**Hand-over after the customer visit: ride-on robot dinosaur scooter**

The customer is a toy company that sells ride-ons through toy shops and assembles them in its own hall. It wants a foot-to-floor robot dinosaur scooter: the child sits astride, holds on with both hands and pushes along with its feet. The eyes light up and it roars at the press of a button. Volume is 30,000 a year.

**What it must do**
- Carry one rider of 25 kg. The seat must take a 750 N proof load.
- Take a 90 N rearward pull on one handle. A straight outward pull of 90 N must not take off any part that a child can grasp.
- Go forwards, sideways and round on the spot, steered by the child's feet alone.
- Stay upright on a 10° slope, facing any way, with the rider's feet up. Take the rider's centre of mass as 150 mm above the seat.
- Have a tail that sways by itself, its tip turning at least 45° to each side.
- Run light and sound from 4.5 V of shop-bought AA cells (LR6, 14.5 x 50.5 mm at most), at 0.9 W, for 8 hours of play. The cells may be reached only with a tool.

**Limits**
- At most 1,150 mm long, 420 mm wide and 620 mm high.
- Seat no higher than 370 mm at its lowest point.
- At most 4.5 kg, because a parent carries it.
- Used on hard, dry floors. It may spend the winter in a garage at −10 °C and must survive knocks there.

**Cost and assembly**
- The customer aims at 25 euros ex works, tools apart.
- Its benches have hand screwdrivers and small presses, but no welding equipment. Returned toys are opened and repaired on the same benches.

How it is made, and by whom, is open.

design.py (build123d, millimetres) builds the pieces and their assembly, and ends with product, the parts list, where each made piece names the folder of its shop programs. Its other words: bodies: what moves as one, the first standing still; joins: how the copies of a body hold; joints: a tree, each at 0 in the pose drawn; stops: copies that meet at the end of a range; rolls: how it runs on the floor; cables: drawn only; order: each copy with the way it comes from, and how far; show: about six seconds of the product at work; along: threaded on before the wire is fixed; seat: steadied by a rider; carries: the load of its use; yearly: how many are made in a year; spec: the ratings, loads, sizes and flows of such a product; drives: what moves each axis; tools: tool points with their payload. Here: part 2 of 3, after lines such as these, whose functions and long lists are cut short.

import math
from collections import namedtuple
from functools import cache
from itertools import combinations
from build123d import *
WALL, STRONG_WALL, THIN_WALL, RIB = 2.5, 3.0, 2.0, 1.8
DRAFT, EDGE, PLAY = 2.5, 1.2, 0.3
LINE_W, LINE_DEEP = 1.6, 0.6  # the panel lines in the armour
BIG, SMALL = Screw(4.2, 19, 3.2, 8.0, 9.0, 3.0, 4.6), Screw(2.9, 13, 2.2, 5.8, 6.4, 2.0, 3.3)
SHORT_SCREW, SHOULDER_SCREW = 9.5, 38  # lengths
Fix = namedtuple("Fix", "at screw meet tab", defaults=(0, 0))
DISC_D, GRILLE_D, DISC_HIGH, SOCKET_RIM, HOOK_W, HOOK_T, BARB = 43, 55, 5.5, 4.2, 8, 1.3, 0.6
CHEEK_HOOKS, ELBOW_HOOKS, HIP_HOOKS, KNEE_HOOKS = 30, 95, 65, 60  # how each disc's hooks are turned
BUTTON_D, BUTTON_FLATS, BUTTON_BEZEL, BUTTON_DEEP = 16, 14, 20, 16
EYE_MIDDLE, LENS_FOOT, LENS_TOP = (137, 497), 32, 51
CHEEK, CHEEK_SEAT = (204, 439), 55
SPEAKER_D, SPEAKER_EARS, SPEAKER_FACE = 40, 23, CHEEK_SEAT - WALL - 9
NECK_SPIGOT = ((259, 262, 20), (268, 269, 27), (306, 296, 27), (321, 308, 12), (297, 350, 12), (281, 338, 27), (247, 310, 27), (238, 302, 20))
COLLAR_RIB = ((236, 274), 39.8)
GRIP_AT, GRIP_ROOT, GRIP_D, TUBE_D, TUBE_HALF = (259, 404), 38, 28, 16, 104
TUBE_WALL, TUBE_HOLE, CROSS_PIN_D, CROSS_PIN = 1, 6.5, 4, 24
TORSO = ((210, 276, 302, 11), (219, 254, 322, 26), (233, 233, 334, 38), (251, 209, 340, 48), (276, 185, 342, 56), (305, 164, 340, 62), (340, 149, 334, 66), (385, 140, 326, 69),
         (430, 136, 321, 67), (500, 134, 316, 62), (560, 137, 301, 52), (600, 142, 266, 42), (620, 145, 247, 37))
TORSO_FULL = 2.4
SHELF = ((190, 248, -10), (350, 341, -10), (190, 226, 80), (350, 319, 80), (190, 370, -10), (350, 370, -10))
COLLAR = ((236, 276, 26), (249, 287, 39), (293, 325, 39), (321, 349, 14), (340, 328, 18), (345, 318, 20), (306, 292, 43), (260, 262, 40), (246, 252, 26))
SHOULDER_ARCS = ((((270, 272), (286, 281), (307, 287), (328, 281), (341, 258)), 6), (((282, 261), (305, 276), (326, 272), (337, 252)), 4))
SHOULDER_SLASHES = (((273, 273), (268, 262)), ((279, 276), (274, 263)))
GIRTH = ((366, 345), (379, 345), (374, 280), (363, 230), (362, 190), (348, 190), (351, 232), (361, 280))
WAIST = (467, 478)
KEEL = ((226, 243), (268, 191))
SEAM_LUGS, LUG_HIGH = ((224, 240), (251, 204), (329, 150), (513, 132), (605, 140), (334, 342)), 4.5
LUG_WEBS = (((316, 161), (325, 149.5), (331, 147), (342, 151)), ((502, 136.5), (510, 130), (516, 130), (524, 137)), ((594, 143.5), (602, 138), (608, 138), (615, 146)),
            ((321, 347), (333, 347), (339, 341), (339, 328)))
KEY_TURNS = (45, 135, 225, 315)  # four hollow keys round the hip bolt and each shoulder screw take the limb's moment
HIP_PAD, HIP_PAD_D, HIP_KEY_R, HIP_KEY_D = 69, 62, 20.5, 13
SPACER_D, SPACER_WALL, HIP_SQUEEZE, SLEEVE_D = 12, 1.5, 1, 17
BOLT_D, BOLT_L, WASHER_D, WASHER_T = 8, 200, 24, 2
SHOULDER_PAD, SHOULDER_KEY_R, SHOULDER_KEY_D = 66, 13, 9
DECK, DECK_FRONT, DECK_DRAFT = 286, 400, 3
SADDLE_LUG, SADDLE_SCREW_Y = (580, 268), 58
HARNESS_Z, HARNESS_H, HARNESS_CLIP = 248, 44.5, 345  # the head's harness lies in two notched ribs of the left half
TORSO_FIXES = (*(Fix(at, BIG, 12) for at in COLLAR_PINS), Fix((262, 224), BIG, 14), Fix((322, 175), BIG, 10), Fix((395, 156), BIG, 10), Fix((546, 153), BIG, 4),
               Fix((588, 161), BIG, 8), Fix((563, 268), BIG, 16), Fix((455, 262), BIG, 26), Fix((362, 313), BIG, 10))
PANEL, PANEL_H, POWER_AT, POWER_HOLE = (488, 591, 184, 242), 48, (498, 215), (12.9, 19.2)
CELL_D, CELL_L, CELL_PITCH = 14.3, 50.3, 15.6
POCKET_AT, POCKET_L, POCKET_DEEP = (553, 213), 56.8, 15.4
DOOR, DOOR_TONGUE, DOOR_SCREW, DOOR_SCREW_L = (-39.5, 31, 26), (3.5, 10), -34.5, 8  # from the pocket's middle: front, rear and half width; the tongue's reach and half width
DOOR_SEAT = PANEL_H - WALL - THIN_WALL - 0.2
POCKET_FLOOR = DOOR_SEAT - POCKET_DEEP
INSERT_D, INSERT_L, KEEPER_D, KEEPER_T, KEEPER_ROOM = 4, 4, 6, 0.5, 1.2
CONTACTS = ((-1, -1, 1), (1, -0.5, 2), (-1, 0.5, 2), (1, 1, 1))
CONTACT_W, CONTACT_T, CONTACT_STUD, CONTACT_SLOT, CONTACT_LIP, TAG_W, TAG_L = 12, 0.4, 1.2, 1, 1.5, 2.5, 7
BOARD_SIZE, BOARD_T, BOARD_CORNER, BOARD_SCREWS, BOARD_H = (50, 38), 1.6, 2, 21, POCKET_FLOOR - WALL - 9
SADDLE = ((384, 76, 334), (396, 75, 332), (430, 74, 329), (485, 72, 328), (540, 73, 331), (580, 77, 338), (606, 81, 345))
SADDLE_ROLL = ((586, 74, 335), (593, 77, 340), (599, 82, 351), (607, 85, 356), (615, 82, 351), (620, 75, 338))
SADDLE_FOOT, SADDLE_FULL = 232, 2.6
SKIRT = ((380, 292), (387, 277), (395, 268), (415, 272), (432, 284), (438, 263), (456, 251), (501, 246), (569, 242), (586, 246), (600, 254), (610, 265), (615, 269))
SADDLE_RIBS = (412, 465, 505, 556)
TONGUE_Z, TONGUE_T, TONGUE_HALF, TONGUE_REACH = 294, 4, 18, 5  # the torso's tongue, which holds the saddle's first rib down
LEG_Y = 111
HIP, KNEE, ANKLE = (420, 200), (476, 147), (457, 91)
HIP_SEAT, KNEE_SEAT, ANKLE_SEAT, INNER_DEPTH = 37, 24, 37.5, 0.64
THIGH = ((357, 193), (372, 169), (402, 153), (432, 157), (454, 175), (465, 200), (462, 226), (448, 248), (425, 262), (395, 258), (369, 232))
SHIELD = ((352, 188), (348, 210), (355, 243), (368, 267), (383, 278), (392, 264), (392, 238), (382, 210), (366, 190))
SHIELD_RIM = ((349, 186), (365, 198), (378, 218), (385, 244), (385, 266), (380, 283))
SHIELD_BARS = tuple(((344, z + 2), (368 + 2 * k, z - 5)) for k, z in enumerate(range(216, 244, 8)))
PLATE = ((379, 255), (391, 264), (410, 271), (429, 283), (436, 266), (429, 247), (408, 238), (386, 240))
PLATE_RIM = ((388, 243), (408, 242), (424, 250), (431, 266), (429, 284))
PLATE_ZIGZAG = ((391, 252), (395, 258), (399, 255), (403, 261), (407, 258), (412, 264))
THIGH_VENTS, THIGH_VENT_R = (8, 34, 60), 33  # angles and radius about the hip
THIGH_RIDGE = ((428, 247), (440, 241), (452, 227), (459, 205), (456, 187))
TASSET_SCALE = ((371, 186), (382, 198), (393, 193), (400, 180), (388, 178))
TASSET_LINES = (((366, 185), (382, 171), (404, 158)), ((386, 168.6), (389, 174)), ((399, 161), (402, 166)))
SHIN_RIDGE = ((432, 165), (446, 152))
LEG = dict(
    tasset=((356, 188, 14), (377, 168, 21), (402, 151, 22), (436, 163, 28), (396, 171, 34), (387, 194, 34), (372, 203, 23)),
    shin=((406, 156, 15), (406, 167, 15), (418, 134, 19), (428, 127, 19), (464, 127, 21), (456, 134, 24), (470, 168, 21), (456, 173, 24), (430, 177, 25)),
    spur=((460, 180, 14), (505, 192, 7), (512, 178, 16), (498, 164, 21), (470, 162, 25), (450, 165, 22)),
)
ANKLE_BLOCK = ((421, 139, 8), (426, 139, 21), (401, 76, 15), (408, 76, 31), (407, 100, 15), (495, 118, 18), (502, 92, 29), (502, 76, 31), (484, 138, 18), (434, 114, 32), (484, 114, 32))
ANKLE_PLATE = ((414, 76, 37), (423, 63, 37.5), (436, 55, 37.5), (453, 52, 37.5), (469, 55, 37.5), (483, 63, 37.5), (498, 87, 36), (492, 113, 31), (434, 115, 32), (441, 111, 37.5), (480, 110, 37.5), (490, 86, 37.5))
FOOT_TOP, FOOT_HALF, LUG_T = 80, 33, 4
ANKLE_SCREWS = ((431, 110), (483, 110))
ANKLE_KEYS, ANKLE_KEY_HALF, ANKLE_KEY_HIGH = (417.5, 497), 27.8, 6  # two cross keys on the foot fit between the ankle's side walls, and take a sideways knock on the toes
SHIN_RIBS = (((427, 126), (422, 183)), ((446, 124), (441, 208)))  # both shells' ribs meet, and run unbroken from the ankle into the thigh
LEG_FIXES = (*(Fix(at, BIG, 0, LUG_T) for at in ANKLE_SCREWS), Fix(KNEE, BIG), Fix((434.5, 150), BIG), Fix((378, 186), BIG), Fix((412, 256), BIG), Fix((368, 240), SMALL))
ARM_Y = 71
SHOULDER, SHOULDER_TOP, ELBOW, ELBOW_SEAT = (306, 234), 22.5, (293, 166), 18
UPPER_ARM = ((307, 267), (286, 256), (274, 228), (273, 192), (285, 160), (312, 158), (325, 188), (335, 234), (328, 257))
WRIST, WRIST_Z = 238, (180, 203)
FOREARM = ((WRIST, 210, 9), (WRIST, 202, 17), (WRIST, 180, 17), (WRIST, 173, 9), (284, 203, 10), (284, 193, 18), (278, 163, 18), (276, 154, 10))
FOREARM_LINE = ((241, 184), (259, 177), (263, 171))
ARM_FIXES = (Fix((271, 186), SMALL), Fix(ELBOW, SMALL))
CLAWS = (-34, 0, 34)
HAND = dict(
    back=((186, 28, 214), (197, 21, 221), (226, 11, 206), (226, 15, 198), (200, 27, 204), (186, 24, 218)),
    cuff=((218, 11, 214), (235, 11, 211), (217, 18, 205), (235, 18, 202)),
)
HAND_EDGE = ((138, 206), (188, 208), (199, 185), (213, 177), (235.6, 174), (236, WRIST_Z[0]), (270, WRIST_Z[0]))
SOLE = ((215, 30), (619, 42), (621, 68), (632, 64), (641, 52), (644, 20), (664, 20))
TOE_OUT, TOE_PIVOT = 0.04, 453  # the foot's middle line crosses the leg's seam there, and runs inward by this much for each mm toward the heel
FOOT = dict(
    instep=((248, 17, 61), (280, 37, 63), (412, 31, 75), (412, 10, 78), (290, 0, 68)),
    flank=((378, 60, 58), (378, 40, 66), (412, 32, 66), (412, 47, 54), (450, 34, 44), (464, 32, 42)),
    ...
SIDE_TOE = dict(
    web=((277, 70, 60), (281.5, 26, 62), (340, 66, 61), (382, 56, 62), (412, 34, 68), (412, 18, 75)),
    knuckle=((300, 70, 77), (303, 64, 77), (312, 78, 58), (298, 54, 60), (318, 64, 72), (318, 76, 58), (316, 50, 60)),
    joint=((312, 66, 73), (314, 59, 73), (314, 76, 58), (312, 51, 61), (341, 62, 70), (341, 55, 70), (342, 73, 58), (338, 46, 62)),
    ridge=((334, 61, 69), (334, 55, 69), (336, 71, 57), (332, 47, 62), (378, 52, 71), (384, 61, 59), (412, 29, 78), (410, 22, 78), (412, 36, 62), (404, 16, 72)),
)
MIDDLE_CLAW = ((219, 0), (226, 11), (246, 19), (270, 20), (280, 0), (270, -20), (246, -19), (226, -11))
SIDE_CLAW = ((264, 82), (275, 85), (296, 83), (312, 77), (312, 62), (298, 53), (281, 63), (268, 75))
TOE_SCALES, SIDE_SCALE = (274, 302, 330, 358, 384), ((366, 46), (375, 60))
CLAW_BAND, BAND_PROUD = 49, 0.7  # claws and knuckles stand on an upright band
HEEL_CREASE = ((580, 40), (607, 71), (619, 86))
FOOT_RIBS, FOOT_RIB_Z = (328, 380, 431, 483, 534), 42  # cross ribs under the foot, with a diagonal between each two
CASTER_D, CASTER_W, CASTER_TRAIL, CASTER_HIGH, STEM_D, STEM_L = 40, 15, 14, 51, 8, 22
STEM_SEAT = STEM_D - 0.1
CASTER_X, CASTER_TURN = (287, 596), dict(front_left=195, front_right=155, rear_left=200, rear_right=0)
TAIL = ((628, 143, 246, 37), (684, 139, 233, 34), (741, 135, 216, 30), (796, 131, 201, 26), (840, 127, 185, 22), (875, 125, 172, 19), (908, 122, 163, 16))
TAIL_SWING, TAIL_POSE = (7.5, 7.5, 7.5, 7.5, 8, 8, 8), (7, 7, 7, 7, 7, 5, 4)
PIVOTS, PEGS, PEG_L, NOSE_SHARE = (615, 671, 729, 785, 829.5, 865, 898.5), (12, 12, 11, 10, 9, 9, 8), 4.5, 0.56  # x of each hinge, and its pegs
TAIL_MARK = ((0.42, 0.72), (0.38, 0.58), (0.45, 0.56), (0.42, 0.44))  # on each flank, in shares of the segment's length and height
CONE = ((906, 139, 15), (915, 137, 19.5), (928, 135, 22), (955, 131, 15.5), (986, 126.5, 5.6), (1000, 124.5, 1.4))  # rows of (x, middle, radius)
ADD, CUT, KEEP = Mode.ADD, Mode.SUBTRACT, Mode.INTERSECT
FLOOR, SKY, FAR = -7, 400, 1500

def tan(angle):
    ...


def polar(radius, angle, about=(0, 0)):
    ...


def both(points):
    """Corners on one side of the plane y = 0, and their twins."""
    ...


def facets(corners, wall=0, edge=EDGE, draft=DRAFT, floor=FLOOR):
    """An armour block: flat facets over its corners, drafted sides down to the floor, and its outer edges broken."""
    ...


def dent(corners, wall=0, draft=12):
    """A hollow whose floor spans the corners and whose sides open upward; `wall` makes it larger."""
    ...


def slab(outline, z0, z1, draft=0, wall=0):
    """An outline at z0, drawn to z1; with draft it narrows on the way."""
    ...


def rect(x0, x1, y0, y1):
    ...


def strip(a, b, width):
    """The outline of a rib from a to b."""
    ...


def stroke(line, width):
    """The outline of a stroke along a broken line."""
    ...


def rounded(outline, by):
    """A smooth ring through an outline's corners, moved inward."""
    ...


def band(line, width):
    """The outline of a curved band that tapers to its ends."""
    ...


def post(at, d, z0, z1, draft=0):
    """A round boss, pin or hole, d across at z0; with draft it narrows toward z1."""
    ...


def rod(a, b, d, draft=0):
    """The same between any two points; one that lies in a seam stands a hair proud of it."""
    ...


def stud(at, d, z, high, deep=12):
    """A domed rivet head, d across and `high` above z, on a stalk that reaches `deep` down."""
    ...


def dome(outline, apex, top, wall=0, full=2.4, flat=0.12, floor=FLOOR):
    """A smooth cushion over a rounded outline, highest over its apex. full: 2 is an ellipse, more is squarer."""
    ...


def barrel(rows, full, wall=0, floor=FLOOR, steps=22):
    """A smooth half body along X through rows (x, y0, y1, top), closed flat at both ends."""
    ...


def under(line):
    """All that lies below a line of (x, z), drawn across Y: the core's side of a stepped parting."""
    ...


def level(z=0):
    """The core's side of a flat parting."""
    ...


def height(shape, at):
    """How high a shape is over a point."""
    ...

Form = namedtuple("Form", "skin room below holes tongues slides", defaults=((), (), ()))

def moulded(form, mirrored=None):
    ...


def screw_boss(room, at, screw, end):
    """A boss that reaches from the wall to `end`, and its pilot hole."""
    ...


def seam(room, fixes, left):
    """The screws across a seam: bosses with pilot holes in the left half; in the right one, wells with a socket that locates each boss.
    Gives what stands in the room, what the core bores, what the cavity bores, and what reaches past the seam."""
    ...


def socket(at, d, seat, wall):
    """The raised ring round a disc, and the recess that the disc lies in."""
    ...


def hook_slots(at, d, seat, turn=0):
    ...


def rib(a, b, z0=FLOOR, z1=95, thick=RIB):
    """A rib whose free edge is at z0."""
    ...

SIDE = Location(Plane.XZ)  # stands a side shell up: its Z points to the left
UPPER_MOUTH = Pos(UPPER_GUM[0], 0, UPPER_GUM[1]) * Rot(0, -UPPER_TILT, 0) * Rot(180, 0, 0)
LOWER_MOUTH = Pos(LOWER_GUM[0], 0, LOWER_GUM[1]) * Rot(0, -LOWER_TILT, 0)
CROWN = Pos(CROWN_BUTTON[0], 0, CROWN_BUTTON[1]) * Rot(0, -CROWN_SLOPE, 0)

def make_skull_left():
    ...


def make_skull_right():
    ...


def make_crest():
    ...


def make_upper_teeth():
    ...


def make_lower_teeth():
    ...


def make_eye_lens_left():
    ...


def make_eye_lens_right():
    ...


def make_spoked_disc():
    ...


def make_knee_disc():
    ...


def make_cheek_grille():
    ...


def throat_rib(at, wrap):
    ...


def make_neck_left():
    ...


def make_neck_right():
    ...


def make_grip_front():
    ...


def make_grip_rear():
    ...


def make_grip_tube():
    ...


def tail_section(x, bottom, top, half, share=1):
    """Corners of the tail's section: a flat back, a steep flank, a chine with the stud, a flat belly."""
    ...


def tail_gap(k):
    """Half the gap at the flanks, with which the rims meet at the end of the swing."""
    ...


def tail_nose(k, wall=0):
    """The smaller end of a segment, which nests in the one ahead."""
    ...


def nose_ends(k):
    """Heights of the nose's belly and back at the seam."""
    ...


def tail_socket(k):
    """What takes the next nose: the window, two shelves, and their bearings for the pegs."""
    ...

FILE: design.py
def tail_pegs(k, wall):
    """The larger ones are hollow."""
    x, (low, high) = PIVOTS[k], nose_ends(k)
    return [rod((x, z - way * (1.5 + wall), 0), (x, z + way * (PEG_L - wall), 0), PEGS[k] - 2 * wall) for z, way in ((low, -1), (high, 1)) if not wall or PEGS[k] > 9]


def tail_fix(k):
    if k == 6:
        return Fix((TAIL[k][0] + 22, CONE[2][1]), SMALL, 2)
    (x0, bottom, top, half), x1 = TAIL[k], TAIL[k + 1][0]
    return Fix(((x0 + x1) / 2 - 6, bottom + 0.45 * (top - bottom)), SMALL, max(half - 22, 0))


@cache
def tail_shape(k, wall):
    with BuildPart() as shape:
        if k < 6:
            (x0, bottom, top, half), (x1, bottom1, top1, half1) = TAIL[k : k + 2]
            length, high, rear = x1 - x0, top - bottom, x1 - tail_gap(k + 1)
            block = [*tail_section(x0 + tail_gap(k), bottom, top + 1.5, half + 1), *tail_section(rear, bottom1 - 1.5, top1, half1)]
            add(facets(block, wall, 0.9))
            back = lambda t: top + (top1 - top) * t
            fin = [(0.16, -3, 0.2), (0.4, 0.135 * high, 0.15), (0.68, 0.21 * high, 0.14), (0.78, 0.18 * high, 0.14), (0.84, -3, 0.2), (0.3, -9, 0.24), (0.75, -9, 0.24)]
            add(facets([(x0 + t * length, back(t) + up, max(out * half, 4.2)) for t, up, out in fin], wall, 0.9))
            add(stud((x0 + 0.1 * length + 7, bottom + 0.255 * high), 0.07 * high + 5 - 2 * wall, 0.88 * half - wall, 0.04 * high + 2.4 - wall / 2, 0.3 * half))
            if not wall:
                add(slab(stroke([(x0 + t * length, bottom + up * high) for t, up in TAIL_MARK], LINE_W), 0, 60) & facets(block, -LINE_DEEP, 0))
        else:
            add(barrel([(x, z - r, z + r, r) for x, z, r in (CONE[:-1] if wall else CONE)], 2, wall, -1 - wall / 2, 14))
            face = TAIL[k][0] + tail_gap(k) - TAIL[k][3] * tan(DRAFT)
            add(slab(rect(face - 30, face, 100, 180), -30, 40, -DRAFT, 30 * tan(DRAFT) - wall), mode=CUT)
        add([tail_nose(k, wall), *tail_pegs(k, wall)])
    return shape.part


@cache
def tail_form(k, left):
    inside, (low, high) = tail_shape(k, THIN_WALL), nose_ends(k)
    stands, bores, holes, tongues = seam(inside, [tail_fix(k)], left)
    dowel = (PIVOTS[k], (low + high) / 2)  # a pin in the nose keeps the halves in line
    with BuildPart() as room:
        add(inside)
        if k < 6:
            window, shelves, bearings = tail_socket(k + 1)
            add(window)
            add(shelves, mode=CUT)
            add(bearings)
        ribs = [rib((dowel[0], low - PEG_L), (dowel[0], high + PEG_L), FLOOR - 1, 40), rib(dowel, (dowel[0] - 10, dowel[1]), FLOOR - 1, 40, 3)]  # brace the pin and the pegs
        add([*stands, *ribs, post(dowel, 5.4, FLOOR - 1, 40, -0.6)], mode=CUT)
        add(bores + [post(dowel, 3.15, -1, min(height(inside, dowel), 14), 0.55)] * left)
    return Form(tail_shape(k, 0), room.part, level(), holes, tongues + [post(dowel, 3, 0.5, -3, 2)] * (not left))


def make_tail_1_left():
    return moulded(tail_form(0, True))


def make_tail_1_right():
    return moulded(tail_form(0, False), Plane.XY)


def make_tail_2_left():
    return moulded(tail_form(1, True))


def make_tail_2_right():
    return moulded(tail_form(1, False), Plane.XY)


def make_tail_3_left():
    return moulded(tail_form(2, True))


def make_tail_3_right():
    return moulded(tail_form(2, False), Plane.XY)


def make_tail_4_left():
    return moulded(tail_form(3, True))


def make_tail_4_right():
    return moulded(tail_form(3, False), Plane.XY)


def make_tail_5_left():
    return moulded(tail_form(4, True))


def make_tail_5_right():
    return moulded(tail_form(4, False), Plane.XY)


def make_tail_6_left():
    return moulded(tail_form(5, True))


def make_tail_6_right():
    return moulded(tail_form(5, False), Plane.XY)


def make_tail_cone_left():
    return moulded(tail_form(6, True))


def make_tail_cone_right():
    return moulded(tail_form(6, False), Plane.XY)


# ---------------------------------------------------------------- torso

HIP_KEYS, SHOULDER_KEYS = ([polar(r, turn, at) for turn in KEY_TURNS] for at, r in ((HIP, HIP_KEY_R), (SHOULDER, SHOULDER_KEY_R)))


def deck(wall=0):
    """What is cut away under the saddle."""
    return slab(rect(DECK_FRONT, 660, DECK, 380), -10, 95, -DECK_DRAFT, 10 * tan(DECK_DRAFT) - wall)


@cache
def torso_shape(wall, left):
    x, *section = TAIL[0]
    with BuildPart() as shape:
        add(barrel(TORSO, TORSO_FULL, wall))
        if not wall:
            proud = barrel(TORSO, TORSO_FULL, -1.3)
            add([Solid.extrude(band(*arc), (0, 0, 90)) & proud for arc in SHOULDER_ARCS])
            add([slab(strip(*line, 3), 0, 90) & barrel(TORSO, TORSO_FULL, -0.9) for line in SHOULDER_SLASHES])
            add(slab(GIRTH, FLOOR + 1, 90) & proud)
            add([slab(rect(x - 1.2, x + 1.2, 100, 260), FLOOR - 1, 90) - barrel(TORSO, TORSO_FULL, 0.7, FLOOR - 2) for x in WAIST], mode=CUT)
        add([dent(SHELF, wall), deck(wall)], mode=CUT)
        add([facets(COLLAR, wall), facets([*tail_section(x - 24, *section, 0.95), *tail_section(x - tail_gap(0), section[0] + 3, section[1] - 3, section[2])], wall)])
        add([post(HIP, HIP_PAD_D - 2 * wall, HIP_PAD - wall, 30, -8), post(SHOULDER, 42 - 2 * wall, SHOULDER_PAD - wall, 30, -8)])
        if not left:
            add(slab(rect(*PANEL), PANEL_H - wall, 25, -5, wall - WALL))
            add(slab(rect(*PANEL), PANEL_H - wall, 80, -25, -wall), mode=CUT)
        if not wall:
            add([post(at, 9, LUG_HIGH + 5.4 * left, FLOOR, -DRAFT) for at in SEAM_LUGS] + [slab(strip(*KEEL, 5), 3, FLOOR, -DRAFT), throat_rib(*COLLAR_RIB)])
            add([slab(web, 1.5, FLOOR, -DRAFT) for web in LUG_WEBS])
            add(slab(rect(DECK_FRONT - 2, SADDLE_RIBS[0] + TONGUE_REACH, TONGUE_Z, TONGUE_Z + TONGUE_T), TONGUE_HALF, FLOOR, -0.55))
            lug_x, lug_z = SADDLE_LUG
            add([slab(rect(lug_x - 9, lug_x + 9, lug_z - 3.4, lug_z), SADDLE_SCREW_Y + 6, 24, -0.55), *(facets([(lug_x + way * 7.8 + s, z, h) for s in (-0.8, 0.8) for z, h in ((lug_z - 2, 62), (lug_z - 24, 43))], 0, 0, 0.6, 24) for way in (1, -1))])
    return shape.part


def seam_face(shape):
    return shape & Face.make_rect(2 * FAR, 2 * FAR)


def in_pocket(x0, x1, y0, y1):
    x, y = POCKET_AT
    return rect(x + x0, x + x1, y + y0, y + y1)


def contact_width(cells):
    return CONTACT_W + (cells - 1) * CELL_PITCH


def battery_pocket():
    """Gives what stands in the room, what the core takes out of that, and what the cavity takes out."""
    (front, rear, half), end, side = DOOR, POCKET_L / 2, 1.5 * CELL_PITCH
    lips, screw = end - CONTACT_SLOT - CONTACT_LIP, (POCKET_AT[0] + DOOR_SCREW, POCKET_AT[1])
    well = lambda *box: slab(in_pocket(*box), POCKET_FLOOR, DOOR_SEAT + 1, -0.55)
    with BuildPart() as hollow:
        add([slab(in_pocket(front, rear, -half, half), DOOR_SEAT, PANEL_H + 1, -3, -PLAY), well(-lips, lips, -side, side)])
        for way, row, cells in CONTACTS:
            middle, edge = row * CELL_PITCH, contact_width(cells) / 2
            add([well(way * (lips - 1), way * end, middle - edge + 1.3, middle + edge - 1.3), well(way * (end - CONTACT_SLOT), way * end, middle - edge - 0.1, middle + edge + 0.1)])
            if cells == 1:  # the solder tag passes through the floor
                add(slab(in_pocket(way * (end - CONTACT_SLOT), way * end, middle - TAG_W / 2 - PLAY, middle + TAG_W / 2 + PLAY), POCKET_FLOOR + 0.5, POCKET_FLOOR - WALL - 0.5))
        add([slab(in_pocket(-20, 20, y - 0.8, y + 0.8), POCKET_FLOOR - 1, POCKET_FLOOR + 5, 1) for y in (-CELL_PITCH / 2, CELL_PITCH / 2)], mode=CUT)  # ribs between the cells
        add([post(screw, KEEPER_D + 1, DOOR_SEAT - KEEPER_ROOM, DOOR_SEAT + 1), post(screw, INSERT_D, DOOR_SEAT + 1, DOOR_SEAT - DOOR_SCREW_L + 1)])
    spots = [(POCKET_AT[0] + way * BOARD_SCREWS, POCKET_AT[1]) for way in (1, -1)]
    stands = [slab(in_pocket(front, rear, -half, half), DOOR_SEAT - WALL, PANEL_H, -3, -PLAY - WALL), slab(in_pocket(-end, end, -side, side), POCKET_FLOOR - WALL, DOOR_SEAT, -0.55, -THIN_WALL),
              post(screw, 2 * INSERT_D + 1, DOOR_SEAT - DOOR_SCREW_L - 1, DOOR_SEAT, -0.6), *(post(at, SMALL.boss, BOARD_H, POCKET_FLOOR, -0.6) for at in spots)]
    slot = slab(in_pocket(rear + 0.1, rear + 8, -DOOR_TONGUE[1] - PLAY, DOOR_TONGUE[1] + PLAY), PANEL_H - WALL, DOOR_SEAT - WALL - 1, -1)  # for the door's tongue
    return stands, [slot, *(post(at, SMALL.pilot + 0.1, BOARD_H - 1, POCKET_FLOOR - WALL + 0.3, 0.55) for at in spots)], [hollow.part]


LAPS = (rect(340, 590, 120, 160), rect(338, 394, 300, 345), rect(270, 322, 150, 200))  # stretches of the seam that have a lapped joint


@cache
def torso_form(left):
    inside, skin = torso_shape(WALL, left), torso_shape(0, left)
    stands, bores, holes, tongues = seam(inside, TORSO_FIXES, left)
    if not left:
        stands, bores, holes = (a + b for a, b in zip((stands, bores, holes), battery_pocket()))
    window, shelves, bearings = tail_socket(0)
    rim = lambda a, b, z: [Solid.extrude(f, (0, 0, z)) for zone in LAPS for f in ((seam_face(barrel(TORSO, TORSO_FULL, a)) - seam_face(barrel(TORSO, TORSO_FULL, b))) & Face(Wire.make_polygon(zone))).faces()]
    with BuildPart() as room:
        add(inside)
        add([window, facets(NECK_SPIGOT, -PLAY, 0)])
        add([*stands, *shelves], mode=CUT)
        add([post(HIP, SLEEVE_D, FLOOR - 1, 80, -0.6), post(SHOULDER, BIG.boss, SHOULDER_PAD - 17, 80, -0.6)], mode=CUT)
        add([rib(HIP, (HIP[0], 300), 40), rib(HIP, (HIP[0], 120), 36), rib((546, 120), (546, 174), 22), rib((548, 246), (548, 300), 20)], mode=CUT)
        add([bearings, *bores, post(HIP, SPACER_D + PLAY, HIP_PAD + 1, FLOOR, -0.55)])
        if left:
            add([post(at, SMALL.pilot + 0.1, -1, SMALL.length - LUG_HIGH + 0.6, 0.55) for at in SEAM_LUGS])
            add(rib((HARNESS_CLIP, HARNESS_Z - 8), (HARNESS_CLIP, HARNESS_Z + 8), HARNESS_H - 4.5), mode=CUT)
            add([slab(rect(x - 3, x + 3, HARNESS_Z - 1.4, HARNESS_Z + 1.4), HARNESS_H + 3.5, HARNESS_H - 6, -1) for x in (HARNESS_CLIP, HIP[0])])
        else:
            add([Pos(0, 0, -1) * groove for groove in rim(1.15, WALL + 0.6, 3)])
    if left:
        tongues += [Pos(0, 0, 0.3) * lip for lip in rim(1.3, WALL - 0.1, -2)]
    else:
        holes += [post(at, SMALL.clear, -0.5, LUG_HIGH + 1) for at in SEAM_LUGS]
        (x, z), (wide, high) = POWER_AT, POWER_HOLE
        holes.append(slab(rect(x - wide / 2, x + wide / 2, z - high / 2, z + high / 2), PANEL_H - 4, PANEL_H + 1))
    holes += [*(post(at, HIP_KEY_D + PLAY, HIP_PAD - 4, 75) for at in HIP_KEYS), *(post(at, SHOULDER_KEY_D + PLAY, SHOULDER_PAD - 4, 75) for at in SHOULDER_KEYS)]
    holes += [post(SHOULDER, BIG.pilot + 0.1, SHOULDER_PAD + 1, SHOULDER_PAD - 15, 0.55), slab(rect(SADDLE_LUG[0] - 2.3, SADDLE_LUG[0] + 2.3, SADDLE_LUG[1] - 6, SADDLE_LUG[1] + 2), SADDLE_SCREW_Y - 2.4, 70, -1)]
    return Form(skin, room.part, level(), holes, tongues)


def make_torso_left():
    return moulded(torso_form(True))


def make_torso_right():
    return moulded(torso_form(False), Plane.XY)


@cache
def door_form():
    (front, rear, half), (reach, wide) = DOOR, DOOR_TONGUE
    with BuildPart() as skin:
        with BuildSketch(Plane.XY.offset(-1)):
            with Locations(((front + rear) / 2, 0)):
                RectangleRounded(rear - front, 2 * half, 1.5)
            with Locations((rear, 0)):
                RectangleRounded(2 * reach, 2 * wide, 1.5)
        extrude(amount=1 + THIN_WALL)
        add([slab(rect(x - 0.8, x + 0.8, -10, 10), 1, THIN_WALL + 1.5, 5) for x in (-26, -22, -18)])  # ridges for a fingertip
    ribs = [slab(rect(x - 0.7, x + 0.7, -1.4 * CELL_PITCH, 1.4 * CELL_PITCH), 0.5, -0.8, 2) for x in (-12, 12)]  # keep the cells down
    return Form(skin.part, None, level(), [post((DOOR_SCREW, 0), 3.2, -0.5, 3)], ribs)


def make_battery_door():
    return moulded(door_form())


def make_hip_spacer():
    with BuildPart() as tube:
        with BuildSketch():
            Circle(SPACER_D / 2)
            Circle(SPACER_D / 2 - SPACER_WALL, mode=CUT)
        extrude(amount=SPACER_L / 2, both=True)
    return tube.part


# ---------------------------------------------------------------- saddle

def deck_roof():
    """All that lies under the torso's deck, which falls to both sides by its draft."""
    ridge = [(y, DECK - abs(y) * tan(DECK_DRAFT)) for y in (-120, 0, 120)]
    return Solid.extrude(Face(Wire.make_polygon([(300, y, z) for y, z in (*ridge, (120, 100), (-120, 100))])), (400, 0, 0))


def saddle_shape(wall):
    with BuildPart() as shape:
        for rows, steps in ((SADDLE, 12), (SADDLE_ROLL, 13)):
            rows = [(x - 8 * bool(wall and x == SADDLE[0][0]), -half, half, top) for x, half, top in rows]
            add(barrel(rows, SADDLE_FULL, wall, SADDLE_FOOT, steps))
        add(slab(rect(SADDLE_ROLL[-1][0], 660, -99, 99), SADDLE_FOOT - 1, 380, -4, -wall), mode=CUT)
        if not wall:
            add(slab(rect(340, SADDLE[0][0] - 0.3, -99, 99), SKIRT[1][1], 380, -3), mode=CUT)
    return shape.part


@cache
def saddle_form():
    inside = saddle_shape(STRONG_WALL)
    posts = [screw_boss(inside, (SADDLE_LUG[0], way * SADDLE_SCREW_Y), BIG, SADDLE_LUG[1] + 0.08) for way in (1, -1)]
    with BuildPart() as room:
        add(inside)
        add([rib((x, -90), (x, 90), DECK - 4, 350, 2) - deck_roof() for x in SADDLE_RIBS], mode=CUT)  # they stand on the deck
        add([rib((SADDLE_RIBS[0], 0), (SADDLE_RIBS[-1], 0), DECK + 20, 350, 2), *(boss for boss, _ in posts)], mode=CUT)
        add([pilot for _, pilot in posts])
    window = slab(rect(340, SADDLE_RIBS[0] + 3, -TONGUE_HALF - 1, TONGUE_HALF + 1), TONGUE_Z - 0.25, TONGUE_Z + TONGUE_T + 0.8)
    return Form(saddle_shape(0), room.part, under(SKIRT), slides=[(window, (-1, 0, 0))])


def make_saddle():
    return moulded(saddle_form())


# ---------------------------------------------------------------- legs

# The washer lies in a cup of the outer shell, which reaches past the seam and stands on the inner shell's sleeve and ribs
HIP_INNER, HIP_FLOOR, HIP_WELL = LEG_Y - HIP_PAD, -19, WASHER_D + 1.5
HIP_CUP, HIP_RIB = STRONG_WALL - HIP_FLOOR, 7  # how far the cup reaches past the seam, and where the ribs round it start
SPACER_L = 2 * (LEG_Y + HIP_FLOOR) - HIP_SQUEEZE


@cache
def leg_shape(wall, outer):
    deep = 1 if outer else INNER_DEPTH
    thigh = lambda wall: dome(THIGH, (420, 203), 37 * deep, wall, 2.6, 0.3)
    shield = lambda wall: dome(SHIELD, (382, 236), 31 * (1 if outer else 0.76), wall, 2.6)
    plate = lambda wall: dome(PLATE, (410, 250), 32 * deep, wall, 2.6)
    sockets = [socket(at, DISC_D, seat, wall) for at, seat in ((HIP, HIP_SEAT), (KNEE, KNEE_SEAT), (ANKLE, ANKLE_SEAT))]
    over = lambda face: Solid.extrude(Pos(0, 0, FLOOR + 2) * face, (0, 0, 60))
    with BuildPart() as shape:
        add([thigh(wall), shield(wall), plate(wall)])
        if not wall:
            add([over(band(SHIELD_RIM, 6)) & shield(-1.2), over(band(PLATE_RIM, 4.5)) & plate(-1.2)])
            if outer:
                add([slab(strip(*line, 2.6), FLOOR + 2, 60) & shield(-1.2) for line in SHIELD_BARS])
                add([slab(strip(polar(THIGH_VENT_R, a - 8, HIP), polar(THIGH_VENT_R, a + 8, HIP), 5), 8, 60) & thigh(-0.9) for a in THIGH_VENTS])
                add([over(band(THIGH_RIDGE, 3.5)) & thigh(-0.9), slab(stroke(PLATE_ZIGZAG, LINE_W), 4, 60) & plate(-0.8), slab(strip(*SHIN_RIDGE, 3), 8, 60) & facets(LEG["shin"], -1.2)])
        add([facets([(x, z, h * deep) for x, z, h in corners], wall) for corners in LEG.values()] + [facets(ANKLE_BLOCK, wall)])
        if outer:
            if not wall:
                add([slab(stroke(line, LINE_W), 8, 60) - facets(LEG["tasset"], LINE_DEEP) - thigh(0) for line in TASSET_LINES], mode=CUT)
            add([facets(ANKLE_PLATE, wall), *(slab(TASSET_SCALE, 8, 60, 0, wall / 3) & proud for proud in (thigh(wall - 1), facets(LEG["tasset"], wall - 1, 0)))])
            add([ring for ring, _ in sockets])
            add([recess for _, recess in sockets], mode=CUT)
        else:
            add([post(KNEE, DISC_D + 2 * SOCKET_RIM - 2 * wall + 1.1, 16 - wall, FLOOR, -DRAFT), post(HIP, HIP_PAD_D - 4 - 2 * wall, HIP_INNER - wall, FLOOR, -DRAFT)])
            add([post(at, HIP_KEY_D + 0.15 - 1.4 * wall, HIP_INNER - 8, HIP_INNER + 6 + wall, 0.6) for at in HIP_KEYS])
    return shape.part


@cache
def leg_form(outer):
    inside = leg_shape(STRONG_WALL, outer)
    stands, bores, holes, tongues = seam(inside, LEG_FIXES, outer)
    cup = lambda top: post(HIP, HIP_WELL + 5.5, -HIP_CUP, top, -0.6)
    with BuildPart() as room:
        add(inside)
        add(slab(rect(380, 520, 30, FOOT_TOP), FLOOR, FOOT_HALF + 1.5, 0.55, (FLOOR - FOOT_HALF + 5) * tan(0.55)))  # the ankle sits on the foot
        add([*stands, cup(60) if outer else post(HIP, SLEEVE_D, HIP_CUP, 60, -0.6)], mode=CUT)
        add([rib(HIP, polar(75, a, HIP), HIP_RIB, 60, 2) for a in (20, 98, 198)] + [rib(*line, 0, 60, 2.2) for line in SHIN_RIBS], mode=CUT)
        add([rib(HIP, SHIN_RIBS[0][1], HIP_RIB, 60, 2.2), *(rib((x, z), (x - 4, z + 16), LUG_T / 2 + 0.5, 60, 2) for x, z in ANKLE_SCREWS)], mode=CUT)  # ties for the hip's and the ankle's bosses
        add(bores)
        if not outer:  # the tube's hole, and the way in for the cup
            add([post(HIP, SPACER_D + PLAY, HIP_INNER + 1, FLOOR, -0.55), post(HIP, HIP_WELL + 5.5 + 2 * PLAY, HIP_CUP, FLOOR, -0.6)])
    if outer:
        tongues.append(cup(0.5))
        holes += [post(HIP, HIP_WELL, HIP_FLOOR, 45, -0.6), post(HIP, SPACER_D + PLAY, -HIP_CUP - 0.5, 0), *hook_slots(HIP, DISC_D, HIP_SEAT, HIP_HOOKS), *hook_slots(KNEE, DISC_D, KNEE_SEAT, KNEE_HOOKS), *hook_slots(ANKLE, DISC_D, ANKLE_SEAT)]
    return Form(leg_shape(0, outer), room.part, level(), holes, tongues)


def make_leg_left_outer():
    return moulded(leg_form(True))


def make_leg_left_inner():
    return moulded(leg_form(False), Plane.XY)


def make_leg_right_outer():
    return moulded(leg_form(True), Plane.XY)


def make_leg_right_inner():
    return moulded(leg_form(False))


# ---------------------------------------------------------------- arms and hands

ARM_INNER, SHOULDER_HEAD = ARM_Y - SHOULDER_PAD, 19
TENON_HALF, TENON_END = 9, WRIST + 25  # the tenon's end lies between a rib and the forearm's roof


@cache
def arm_shape(wall, outer):
    upper = lambda wall: dome(UPPER_ARM, (303, 222), 20, wall, 2.7, 0.3)
    with BuildPart() as shape:
        add(upper(wall))
        if outer:
            ring, recess = socket(ELBOW, DISC_D, ELBOW_SEAT, wall and STRONG_WALL)  # as thick as on the legs, for the same hooks
            if not wall:
                add([slab(outline, FLOOR + 2, 40) & upper(-0.9) for outline in (((270, 204), (288, 204), (292, 236), (270, 238)), rect(301, 307, 203, 217))])
            add([facets(FOREARM, wall), ring, post(SHOULDER, 25 - 2 * wall, SHOULDER_TOP - wall, 10, -8)])
            add(recess, mode=CUT)
            if not wall:
                add([post(SHOULDER, 18, SHOULDER_TOP - 0.8, 30) - post(SHOULDER, 14, SHOULDER_TOP - 2, 31), slab(stroke(FOREARM_LINE, LINE_W), 8, 30) - facets(FOREARM, LINE_DEEP)], mode=CUT)
        else:
            add(slab(rect(250, 360, 130, 290), ARM_INNER - wall, 40), mode=CUT)
            add([facets(FOREARM, wall), post(ELBOW, DISC_D + 2 * SOCKET_RIM - 2 * wall + 0.8, 13 - wall, FLOOR, -DRAFT)])
            if not wall:
                add([post(at, SHOULDER_KEY_D, ARM_INNER - 1, ARM_INNER + 3.5, 1) for at in SHOULDER_KEYS])
    return shape.part


@cache
def arm_form(outer):
    inside = arm_shape(WALL, outer)
    stands, bores, holes, tongues = seam(inside, ARM_FIXES, outer)
    with BuildPart() as room:
        add(inside)
        add(slab(rect(WRIST - 5, WRIST + 4, *WRIST_Z), TENON_HALF + 0.4, FLOOR, -0.6, -0.15))  # window for the hand's tenon
        add([*stands, post(SHOULDER, BIG.boss + 1.4, FLOOR - 1, 40, -0.6), rib((TENON_END - 1.5, 150), (TENON_END - 1.5, WRIST_Z[0] - 0.3), FLOOR - 1, 40, 2)], mode=CUT)
        if outer:
            add(post(SHOULDER, 13.5, SHOULDER_HEAD - BIG.floor, 40, -0.6), mode=CUT)
        else:
            add([post(at, SHOULDER_KEY_D - 4, 1, ARM_INNER + 1.7, 1) for at in SHOULDER_KEYS])
        add(bores)
    holes.append(post(SHOULDER, BIG.clear, -0.5, 30, -0.55))
    if outer:
        holes += [post(SHOULDER, BIG.well, SHOULDER_HEAD, 30, -0.6), *hook_slots(ELBOW, DISC_D, ELBOW_SEAT, ELBOW_HOOKS)]
    return Form(arm_shape(0, outer), room.part, level(), holes, tongues)


def make_arm_left_outer():
    return moulded(arm_form(True))


def make_arm_left_inner():
    return moulded(arm_form(False), Plane.XY)


def make_arm_right_outer():
    return moulded(arm_form(True), Plane.XY)


def make_arm_right_inner():
    return moulded(arm_form(False))


def finger(y):
    """A claw and the finger behind it, splayed out to y."""
    pair = lambda rows: [(x, y * share + way * half, z) for x, share, half, z in rows for way in (1, -1)]
    return pair([(140, 1, 3.2, 208), (157, 0.94, 4, 223), (160, 0.93, 7, 214), (172, 0.85, 4, 219)]), pair([(160, 0.92, 3.5, 218), (160, 0.92, 6.4, 212), (197, 0.58, 4, 223), (200, 0.58, 7.5, 213)])


def hand_shape(wall):
    with BuildPart() as shape:
        add([facets(both(corners), wall, 0.8, floor=165) for corners in HAND.values()])
        add([facets(corners, wall, 0.8, floor=165) for y in CLAWS for corners in finger(y)])
        add(slab(rect(226, TENON_END, -TENON_HALF, TENON_HALF), 165, WRIST_Z[1] - 1.4 * wall, 0.6, 1.4 * wall - 0.2))
        if not wall:
            add([slab(rect(x, x + 2.7, -TENON_HALF - 3, TENON_HALF + 3), WRIST_Z[0] - 1, WRIST_Z[1] - 2, 0.55) for x in (WRIST - 3.1, WRIST + WALL - 0.15)])  # flanges on both sides of the wrist's wall
    return shape.part


@cache
def hand_form():
    bulkhead = rib((WRIST + WALL / 2, -20), (WRIST + WALL / 2, 20), 164, 210, 2)  # bears on the wrist's wall
    return Form(hand_shape(0), hand_shape(THIN_WALL) - bulkhead, under(HAND_EDGE))


def make_hand():
    return moulded(hand_form())


# ---------------------------------------------------------------- feet
# The left foot is drawn; its y points inward.

def toed(points):
    return [(p[0], p[1] + (p[0] - TOE_PIVOT) * TOE_OUT, *p[2:]) for p in points]


def caster_spots():
    return toed([(x, 0) for x in CASTER_X])


def claw(outline, apex, top, wall):
    plinth = Solid.make_loft([Pos(0, 0, z) * rounded(toed(outline), wall - BAND_PROUD - (CLAW_BAND - z) * tan(1.5)) for z in (24, CLAW_BAND - wall)], ruled=True)
    return [plinth, dome(toed(outline), toed([apex])[0], top, wall, 2.3, floor=CLAW_BAND - 6)]


@cache
def foot_shape(wall):
    seat = both([(402, FOOT_HALF - 5, FOOT_TOP), (402, FOOT_HALF, FOOT_TOP - 5), (506, FOOT_HALF - 5, FOOT_TOP), (500, FOOT_HALF - 1, FOOT_TOP - 5)])
    with BuildPart() as shape:
        add([facets(toed(both(corners)), wall, draft=1.5, floor=10) for corners in FOOT.values()] + [facets(seat, wall, draft=1, floor=10)])
        add(claw(MIDDLE_CLAW, (265, 0), 85, wall))
        for way in (1, -1):
            add([facets(toed([(x, way * y, z) for x, y, z in corners]), wall, floor=10) for corners in SIDE_TOE.values()])
            add(claw([(x, way * y) for x, y in SIDE_CLAW], (300, way * 69), 79, wall))
        if not wall:
            proud = lambda corners, by, draft=DRAFT: facets(toed(corners), -by, 0, draft, 10)
            add([slab(rect(x - 2, x + 2, -99, 99), 20, 90, 0.6) & proud(both(FOOT["toe"]), 1) for x in TOE_SCALES])
            add(proud(both(FOOT["heel"]), BAND_PROUD, 1.5) & under(HEEL_CREASE))
            for way in (1, -1):
                side = {name: [(x, way * y, z) for x, y, z in corners] for name, corners in SIDE_TOE.items()}
                add(slab(strip(*toed([(x, way * y) for x, y in SIDE_SCALE]), 3), 50, 90, 0.6) & proud(side["ridge"], 1))
                add([proud(side[name], BAND_PROUD) & level(CLAW_BAND) for name in ("knuckle", "joint")])
            for x, z in ANKLE_SCREWS:
                add([slab(rect(x - 8, x + 8, -LUG_T / 2, LUG_T / 2), FOOT_TOP - 1, z + 7.5, 0.55, (FOOT_TOP - z) * tan(0.55)), facets([(x + s, y, h) for s in (-0.8, 0.8) for y, h in ((0, z - 9), (-14, FOOT_TOP + 1))], 0, 0, 0.6, FOOT_TOP - 1)])
            add([slab(strip((x, -ANKLE_KEY_HALF), (x, ANKLE_KEY_HALF), WALL), FOOT_TOP - 1, FOOT_TOP + ANKLE_KEY_HIGH, 0.6) for x in ANKLE_KEYS])
    return shape.part


@cache
def foot_form():
    inside, seat, (front, rear) = foot_shape(STRONG_WALL), CASTER_HIGH, caster_spots()
    zigzag = toed([(x, (-1) ** k * FOOT_HALF) for k, x in enumerate(FOOT_RIBS)])
    with BuildPart() as room:
        add(inside)
        add([rib((x, -90), (x, 90), FOOT_RIB_Z, 120, 2) for x in FOOT_RIBS] + [rib(a, b, FOOT_RIB_Z + 2, 120, 2) for a, b in zip(zigzag, zigzag[1:])], mode=CUT)
        for (x, y), reach, ends in ((front, 70, (front[0] - 30, FOOT_RIBS[0])), (rear, 30, (FOOT_RIBS[-1], rear[0] + 30))):  # each caster's socket, braced four ways
            add([post((x, y), STEM_D + 6, seat, 120, -0.6), rib((x, y - reach), (x, y + reach), seat + 1, 120, 2.2), rib((ends[0], y), (ends[1], y), seat + 1, 120, 2.2)], mode=CUT)
            add([post((x, y), STEM_SEAT, seat - 1, seat + STEM_L), post((x, y), STEM_SEAT, seat + STEM_L, height(inside, (x, y)) - 1, 0.55)])
    slides = [(rod((a, LUG_T, b), (a, -150, b), BIG.clear, -0.6), (0, -1, 0)) for a, b in ANKLE_SCREWS]
    return Form(foot_shape(0), room.part, under(SOLE), slides=slides)


def make_foot_left():
    return moulded(foot_form())


def make_foot_right():
    return moulded(foot_form(), Plane.XZ)


# ---------------------------------------------------------------- board and bought parts

def make_control_board():
    with BuildPart() as board:
        with BuildSketch():
            RectangleRounded(*BOARD_SIZE, BOARD_CORNER)
            with GridLocations(2 * BOARD_SCREWS, 1, 2, 1):
                Circle(1.6, mode=CUT)
        extrude(amount=BOARD_T)
    return board.part


def turned(*profile):
    """A round part from its (r, z) outline."""
    with BuildPart() as part:
        with BuildSketch(Plane.XZ):
            Polygon(*profile, align=None)
        revolve(axis=Axis.Z)
    return part.part

def pan_head(d, length, head, high, point):
    with BuildPart() as screw:
        add(turned((0, -length), (point[0] / 2, -length), (d / 2, point[1] - length), (d / 2, 0), (head / 2, 0), (head / 2, high * 0.58), (head * 0.33, high), (0, high)))
        with BuildSketch(Plane.XY.offset(high)):
            Rectangle(head * 0.52, d * 0.2)
            Rectangle(d * 0.2, head * 0.52)
        extrude(amount=-high * 0.6, mode=CUT)
    return screw.part


def make_tapping_screw(d, length):
    return pan_head(d, length, 1.9 * d, 0.83 * d, (0.2 * d, 0.8 * d))


def make_door_screw():
    return pan_head(3, DOOR_SCREW_L, 5.6, 2.4, (2.4, 0.3))


def make_pin(d, length):
    with BuildPart() as pin:
        Cylinder(d / 2, length, align=(Align.CENTER, Align.CENTER, Align.MIN))
        chamfer(pin.edges().filter_by(GeomType.CIRCLE), d / 10)
    return pin.part


def make_ring(bore, d, z0, z1):
    return turned((bore / 2, z0), (d / 2, z0), (d / 2, z1), (bore / 2, z1))


def make_hip_bolt():
    with BuildPart() as bolt:
        with BuildSketch():
            RegularPolygon(6.5, 6, major_radius=False)
        extrude(amount=5.3)
        add(turned((0, 0), (BOLT_D / 2, 0), (BOLT_D / 2, 0.6 - BOLT_L), (BOLT_D / 2 - 0.6, -BOLT_L), (0, -BOLT_L)))
    return bolt.part


def make_lock_nut():
    with BuildPart() as nut:
        with BuildSketch():
            RegularPolygon(6.5, 6, major_radius=False)
        extrude(amount=6.8)
        add(post((0, 0), 12.2, 6.8, 9.2, 20))
        Hole(BOLT_D / 2)
    return nut.part


def make_caster_stem():
    h = CASTER_HIGH
    return turned((0, h - 9), (5.5, h - 9), (5.5, h - 7.5), (3.5, h - 7.5), (3.5, h - 3), (12, h - 3), (12, h - 1.5), (8, h), (STEM_D / 2, h), (STEM_D / 2, h + STEM_L - 1), (STEM_D / 2 - 1, h + STEM_L), (0, h + STEM_L))


def make_caster_fork():
    h, r, inside = CASTER_HIGH, CASTER_D / 2, CASTER_W / 2 + 0.4
    with BuildPart() as fork:
        add(turned((3.55, h - 7.4), (13.5, h - 7.4), (13.5, h - 4.5), (12, h - 3.05), (3.55, h - 3.05)))
        for way in (1, -1):
            with BuildSketch(Plane.XZ.offset(way * inside)):
                Polygon((-9, h - 6), (-8, h - 13), (CASTER_TRAIL - 5.5, r - 3), (CASTER_TRAIL + 6, r + 1), (12, h - 13), (9, h - 6), align=None)
                with Locations((CASTER_TRAIL, r)):
                    Circle(6.5)
            extrude(amount=1.6, dir=(0, -way, 0))
            add(rod((CASTER_TRAIL, way * (inside + 1.6), r), (CASTER_TRAIL, way * (inside + 3), r), 8, 30))
        add(rod((CASTER_TRAIL, -inside - 1, r), (CASTER_TRAIL, inside + 1, r), 5))
    return fork.part


def make_caster_wheel():
    r, w = CASTER_D / 2, CASTER_W / 2
    with BuildPart() as wheel:
        add(turned((2.55, -w), (7, -w), (7.5, 2 - w), (13.5, 2 - w), (14, -w), (r, -w), (r, w), (14, w), (13.5, w - 2), (7.5, w - 2), (7, w), (2.55, w)))
        fillet([e for e in wheel.edges().filter_by(GeomType.CIRCLE) if e.radius > r - 0.1], 4)
    return wheel.part


def make_cell():
    r = CELL_D / 2
    return turned((0, 0), (r, 0), (r, CELL_L - 1.2), (2.55, CELL_L - 1.2), (2.55, CELL_L), (0, CELL_L))


SPRING_FREE, SPRING_FITTED, SPRING_WIRE = 9, POCKET_L - 2 * CONTACT_T - CONTACT_STUD - CELL_L, 0.6


def make_contact(spring=None, stud=None, tag=0):
    """A barbed plate with a conical spring, a stud or both, at these x. tag: the side of its solder tag."""
    wide = contact_width(2 if None not in (spring, stud) else 1)
    with BuildPart() as contact:
        with BuildSketch():
            RectangleRounded(wide, CELL_D, 1)
            if tag:
                with Locations((0, tag * CELL_D / 2)):
                    RectangleRounded(TAG_W, 2 * TAG_L, 0.8)
        extrude(amount=CONTACT_T)
        with BuildSketch(Plane.XY.offset(CONTACT_T)):
            with GridLocations(wide - 0.8, CELL_D - 4, 2, 2):
                Rectangle(0.6, 2)
        extrude(amount=CONTACT_SLOT - CONTACT_T + 0.1)
        if stud is not None:
            add(Pos(stud, 0) * turned((0, CONTACT_T), (2.6, CONTACT_T), (1.6, CONTACT_T + CONTACT_STUD), (0, CONTACT_T + CONTACT_STUD)))
        if spring is not None:
            coil = Edge.make_helix(SPRING_FITTED / 4, SPRING_FITTED, 3.7, (spring, 0, CONTACT_T + 0.02), angle=-22)
            add(Solid.sweep(Face(Wire.make_circle(SPRING_WIRE / 2, Plane(coil @ 0, z_dir=coil % 0))), coil, is_frenet=True))
    return contact.part


EAR_T, ROCKER_PITCH = 1.5, 7


def make_speaker():
    """Its ears lie on z = 0, its cone faces down."""
    r = SPEAKER_D / 2
    with BuildPart() as speaker:
        add(turned((0, 1), (6, 2), (r - 2, -1), (r - 2, -3), (r - 0.4, -3), (r - 0.4, 0), (r, 0), (r, EAR_T), (10, 6), (9, 6), (9, 11), (0, 11)))
        for way in (1, -1):
            add(slab(rect(way * (r - 1), way * (SPEAKER_EARS + 3), -3.5, 3.5), 0, EAR_T) - post((way * SPEAKER_EARS, 0), SMALL.clear, -1, 3))
    return speaker.part


def make_lamp():
    with BuildPart() as lamp:
        add(turned((0, 0), (2.9, 0), (2.9, 1), (2.5, 1), (2.5, 6.1), (0, 6.1)))
        with Locations((0, 0, 6.1)):
            Sphere(2.49)
        Box(3, 0.5, 4, align=(Align.CENTER, Align.CENTER, Align.MAX))
    return lamp.part


def make_push_button():
    """Snaps into a 16 mm hole; the panel's face is at z = 0."""
    r, bezel = BUTTON_D / 2, BUTTON_BEZEL / 2
    with BuildPart() as button:
        add(turned((0, -BUTTON_DEEP), (r - 1, -BUTTON_DEEP), (r - 1, -7), (r + 0.8, -3.3), (r + 0.8, -2.9), (r, -2.9), (r, 0), (bezel, 0), (bezel - 0.6, 2), (r - 0.6, 2), (r - 1, 3.4), (r - 4, 4), (0, 4.2)))
        add([slab(rect(-r, r, way * BUTTON_FLATS / 2, way * bezel), -2.9, 0) for way in (1, -1)], mode=Mode.SUBTRACT)
        with BuildSketch(Plane.XY.offset(-BUTTON_DEEP)):
            with GridLocations(5, 1, 2, 1):
                Rectangle(0.6, 2.8)
        extrude(amount=-4)
    return button.part


def make_rocker():
    """Snaps into a cut-out of 19.2 x 12.9."""
    with BuildPart() as rocker:
        Box(21, 15, 2, align=(Align.CENTER, Align.CENTER, Align.MIN))
        Box(19, 12.7, 11, align=(Align.CENTER, Align.CENTER, Align.MAX))
        with BuildSketch(Plane.XZ):
            Polygon((-8, 1), (8, 1), (8, 5), (0, 3), (-8, 2.6), align=None)
            Polygon((-10.1, -2.6), (-9, -9), (9, -9), (10.1, -2.6), align=None)
        extrude(amount=5, both=True)
        with BuildSketch(Plane.XY.offset(-11)):
            with GridLocations(ROCKER_PITCH, 1, 2, 1):
                Rectangle(0.8, 4.8)
        extrude(amount=-6)
    return rocker.part


# ---------------------------------------------------------------- where things stand

FLIP, SIDES = Rot(180, 0, 0), (1, -1)  # 1: left, -1: right
LEG_AT, ARM_AT = ({way: Pos(0, -way * y, 0) * SIDE for way in SIDES} for y in (LEG_Y, ARM_Y))
FOOT_AT = {way: Pos(0, -way * LEG_Y, 0) for way in SIDES}
GRIP = {(way, ahead): Location(Plane((GRIP_AT[0], 0, GRIP_AT[1]), (0, -way, 0), (-ahead, 0, 0))) for way in SIDES for ahead in (1, -1)}
BOARD = SIDE * Pos(*POCKET_AT, -BOARD_H)
CELL_H = POCKET_FLOOR + CELL_D / 2
CONTACT_AT = [Location(Plane((POCKET_AT[0] + way * POCKET_L / 2, CELL_H, POCKET_AT[1] + row * CELL_PITCH), (0, 0, 1), (-way, 0, 0))) for way, row, _ in CONTACTS]
CELL_AT = [Location(Plane((POCKET_AT[0] + way * (POCKET_L / 2 - CONTACT_T - SPRING_FITTED), CELL_H, POCKET_AT[1] + row * CELL_PITCH), (0, 0, 1), (-way, 0, 0))) for way, row in ((1, -1), (-1, 0), (1, 1))]
SPEAKER = SIDE * Pos(*CHEEK, SPEAKER_FACE) * Rot(0, 0, 120) * FLIP
SOCKETS = [Pos(x, way * (y - LEG_Y), 0) for x, y in caster_spots() for way in SIDES]
CASTERS = [at * Rot(0, 0, turn) for at, turn in zip(SOCKETS, CASTER_TURN.values())]
CASTER_AXLE = Pos(CASTER_TRAIL, 0, CASTER_D / 2) * Rot(90, 0, 0)
TAIL_AT = []
for pivot, bend in zip(PIVOTS, TAIL_POSE):
    TAIL_AT.append((TAIL_AT[-1] if TAIL_AT else Location()) * Pos(pivot, 0, 0) * Rot(0, 0, -bend) * Pos(-pivot, 0, 0))


def facing(frame, at, h, way, turn=0):
    """On a side shell, h from the seam, with z pointing outward."""
    return frame * Pos(*at, way * h) * Rot(0, 0, turn) * (Location() if way > 0 else FLIP)


MAIN_SWITCH, DOOR_AT = facing(SIDE, POWER_AT, PANEL_H, -1, 90), facing(SIDE, POCKET_AT, DOOR_SEAT, -1)


def across(frame, fixes, screw, way=1):
    """The screws of one size that close a seam."""
    return [facing(frame, fix.at, fix.meet - fix.tab / 2 - screw.floor, way) * FLIP for fix in fixes if fix.screw == screw]


if __name__ == "__main__":
    big, small = make_tapping_screw(BIG.d, BIG.length), make_tapping_screw(SMALL.d, SMALL.length)
    short_screw, long_screw = make_tapping_screw(SMALL.d, SHORT_SCREW), make_tapping_screw(BIG.d, SHOULDER_SCREW)
    disc, knee_disc, grille, hand, grip_front, grip_rear = make_spoked_disc(), make_knee_disc(), make_cheek_grille(), make_hand(), make_grip_front(), make_grip_rear()
    stem, fork, caster_wheel = make_caster_stem(), make_caster_fork(), make_caster_wheel()
    lamp, washer, cell, link = make_lamp(), make_ring(BOLT_D + 0.4, WASHER_D, 0, WASHER_T), make_cell(), make_contact(-CELL_PITCH / 2, CELL_PITCH / 2)
    assembly = Compound(children=[
        SIDE * make_torso_left(),  # Torso left-1
        SIDE * make_torso_right(),  # Torso right-1
        SIDE * make_neck_left(),  # Neck left-1
        SIDE * make_neck_right(),  # Neck right-1
        SIDE * make_skull_left(),  # Skull left-1
        SIDE * make_skull_right(),  # Skull right-1
        Location() * make_crest(),  # Crest-1
        UPPER_MOUTH * make_upper_teeth(),  # Upper teeth-1
        LOWER_MOUTH * make_lower_teeth(),  # Lower teeth-1
        SIDE * make_eye_lens_left(),  # Eye lens left-1
        SIDE * make_eye_lens_right(),  # Eye lens right-1
        *[facing(SIDE, CHEEK, CHEEK_SEAT, way, CHEEK_HOOKS) * grille for way in SIDES],  # Cheek grille
        Pos(GRIP_AT[0], 0, GRIP_AT[1]) * make_grip_tube(),  # Grip tube-1
        Pos(GRIP_AT[0] - CROSS_PIN / 2, 0, GRIP_AT[1]) * Rot(0, 90, 0) * make_pin(CROSS_PIN_D, CROSS_PIN),  # Cross pin-1
        *[GRIP[way, 1] * grip_front for way in SIDES],  # Grip front
        *[GRIP[way, -1] * grip_rear for way in SIDES],  # Grip rear
        Location() * make_saddle(),  # Saddle-1
        ARM_AT[1] * make_arm_left_outer(),  # Arm left outer-1
        ARM_AT[1] * make_arm_left_inner(),  # Arm left inner-1
        ARM_AT[-1] * make_arm_right_outer(),  # Arm right outer-1
        ARM_AT[-1] * make_arm_right_inner(),  # Arm right inner-1
        *[Pos(0, -way * ARM_Y, 0) * hand for way in SIDES],  # Hand
        LEG_AT[1] * make_leg_left_outer(),  # Leg left outer-1
        LEG_AT[1] * make_leg_left_inner(),  # Leg left inner-1
        LEG_AT[-1] * make_leg_right_outer(),  # Leg right outer-1
        LEG_AT[-1] * make_leg_right_inner(),  # Leg right inner-1
        FOOT_AT[1] * make_foot_left(),  # Foot left-1
        FOOT_AT[-1] * make_foot_right(),  # Foot right-1
        *[facing(ARM_AT[way], ELBOW, ELBOW_SEAT, way, ELBOW_HOOKS) * disc for way in SIDES],  # Elbow disc
        *[facing(LEG_AT[way], HIP, HIP_SEAT, way, HIP_HOOKS) * disc for way in SIDES],  # Hip disc
        *[facing(LEG_AT[way], ANKLE, ANKLE_SEAT, way) * disc for way in SIDES],  # Ankle disc
        *[facing(LEG_AT[way], KNEE, KNEE_SEAT, way, KNEE_HOOKS) * knee_disc for way in SIDES],  # Knee disc
        TAIL_AT[0] * SIDE * make_tail_1_left(),  # Tail 1 left-1
        TAIL_AT[0] * SIDE * make_tail_1_right(),  # Tail 1 right-1
        TAIL_AT[1] * SIDE * make_tail_2_left(),  # Tail 2 left-1
        TAIL_AT[1] * SIDE * make_tail_2_right(),  # Tail 2 right-1
        TAIL_AT[2] * SIDE * make_tail_3_left(),  # Tail 3 left-1
        TAIL_AT[2] * SIDE * make_tail_3_right(),  # Tail 3 right-1
        TAIL_AT[3] * SIDE * make_tail_4_left(),  # Tail 4 left-1
        TAIL_AT[3] * SIDE * make_tail_4_right(),  # Tail 4 right-1
        TAIL_AT[4] * SIDE * make_tail_5_left(),  # Tail 5 left-1
        TAIL_AT[4] * SIDE * make_tail_5_right(),  # Tail 5 right-1
        TAIL_AT[5] * SIDE * make_tail_6_left(),  # Tail 6 left-1
        TAIL_AT[5] * SIDE * make_tail_6_right(),  # Tail 6 right-1
        TAIL_AT[6] * SIDE * make_tail_cone_left(),  # Tail cone left-1
        TAIL_AT[6] * SIDE * make_tail_cone_right(),  # Tail cone right-1
        *[at * stem for at in CASTERS],  # Caster stem
        *[at * fork for at in CASTERS],  # Caster fork
        *[at * CASTER_AXLE * caster_wheel for at in CASTERS],  # Caster wheel
        SIDE * Pos(*HIP) * make_hip_spacer(),  # Hip spacer-1
        *[facing(LEG_AT[way], HIP, HIP_FLOOR, way) * washer for way in SIDES],  # Hip washer
        facing(LEG_AT[1], HIP, HIP_FLOOR + WASHER_T, 1) * make_hip_bolt(),  # Hip bolt-1
        facing(LEG_AT[-1], HIP, HIP_FLOOR + WASHER_T, -1) * make_lock_nut(),  # Hip nut-1
        DOOR_AT * make_battery_door(),  # Battery door-1
        DOOR_AT * Pos(DOOR_SCREW, 0, -KEEPER_ROOM) * make_ring(3, INSERT_D, -INSERT_L, 0),  # Door insert-1
        DOOR_AT * Pos(DOOR_SCREW, 0, -KEEPER_ROOM) * make_ring(2.96, KEEPER_D, 0, KEEPER_T),  # Screw keeper-1
        DOOR_AT * Pos(DOOR_SCREW, 0, THIN_WALL) * make_door_screw(),  # Door screw-1
        CONTACT_AT[0] * make_contact(stud=0, tag=1),  # Plus contact-1
        *[at * link for at in CONTACT_AT[1:3]],  # Link contact
        CONTACT_AT[3] * make_contact(spring=0, tag=-1),  # Minus contact-1
        *[at * cell for at in CELL_AT],  # Cell
        BOARD * make_control_board(),  # Control board-1
        SPEAKER * make_speaker(),  # Speaker-1
        *[facing(SIDE, EYE_MIDDLE, LENS_FOOT - 1, way) * lamp for way in SIDES],  # Eye lamp
        CROWN * make_push_button(),  # Sound button-1
        MAIN_SWITCH * make_rocker(),  # Main switch-1
        *[at * big for at in across(SIDE, TORSO_FIXES, BIG)],  # Torso screw
        *[facing(SIDE, at, LUG_HIGH, -1) * small for at in SEAM_LUGS],  # Lug screw
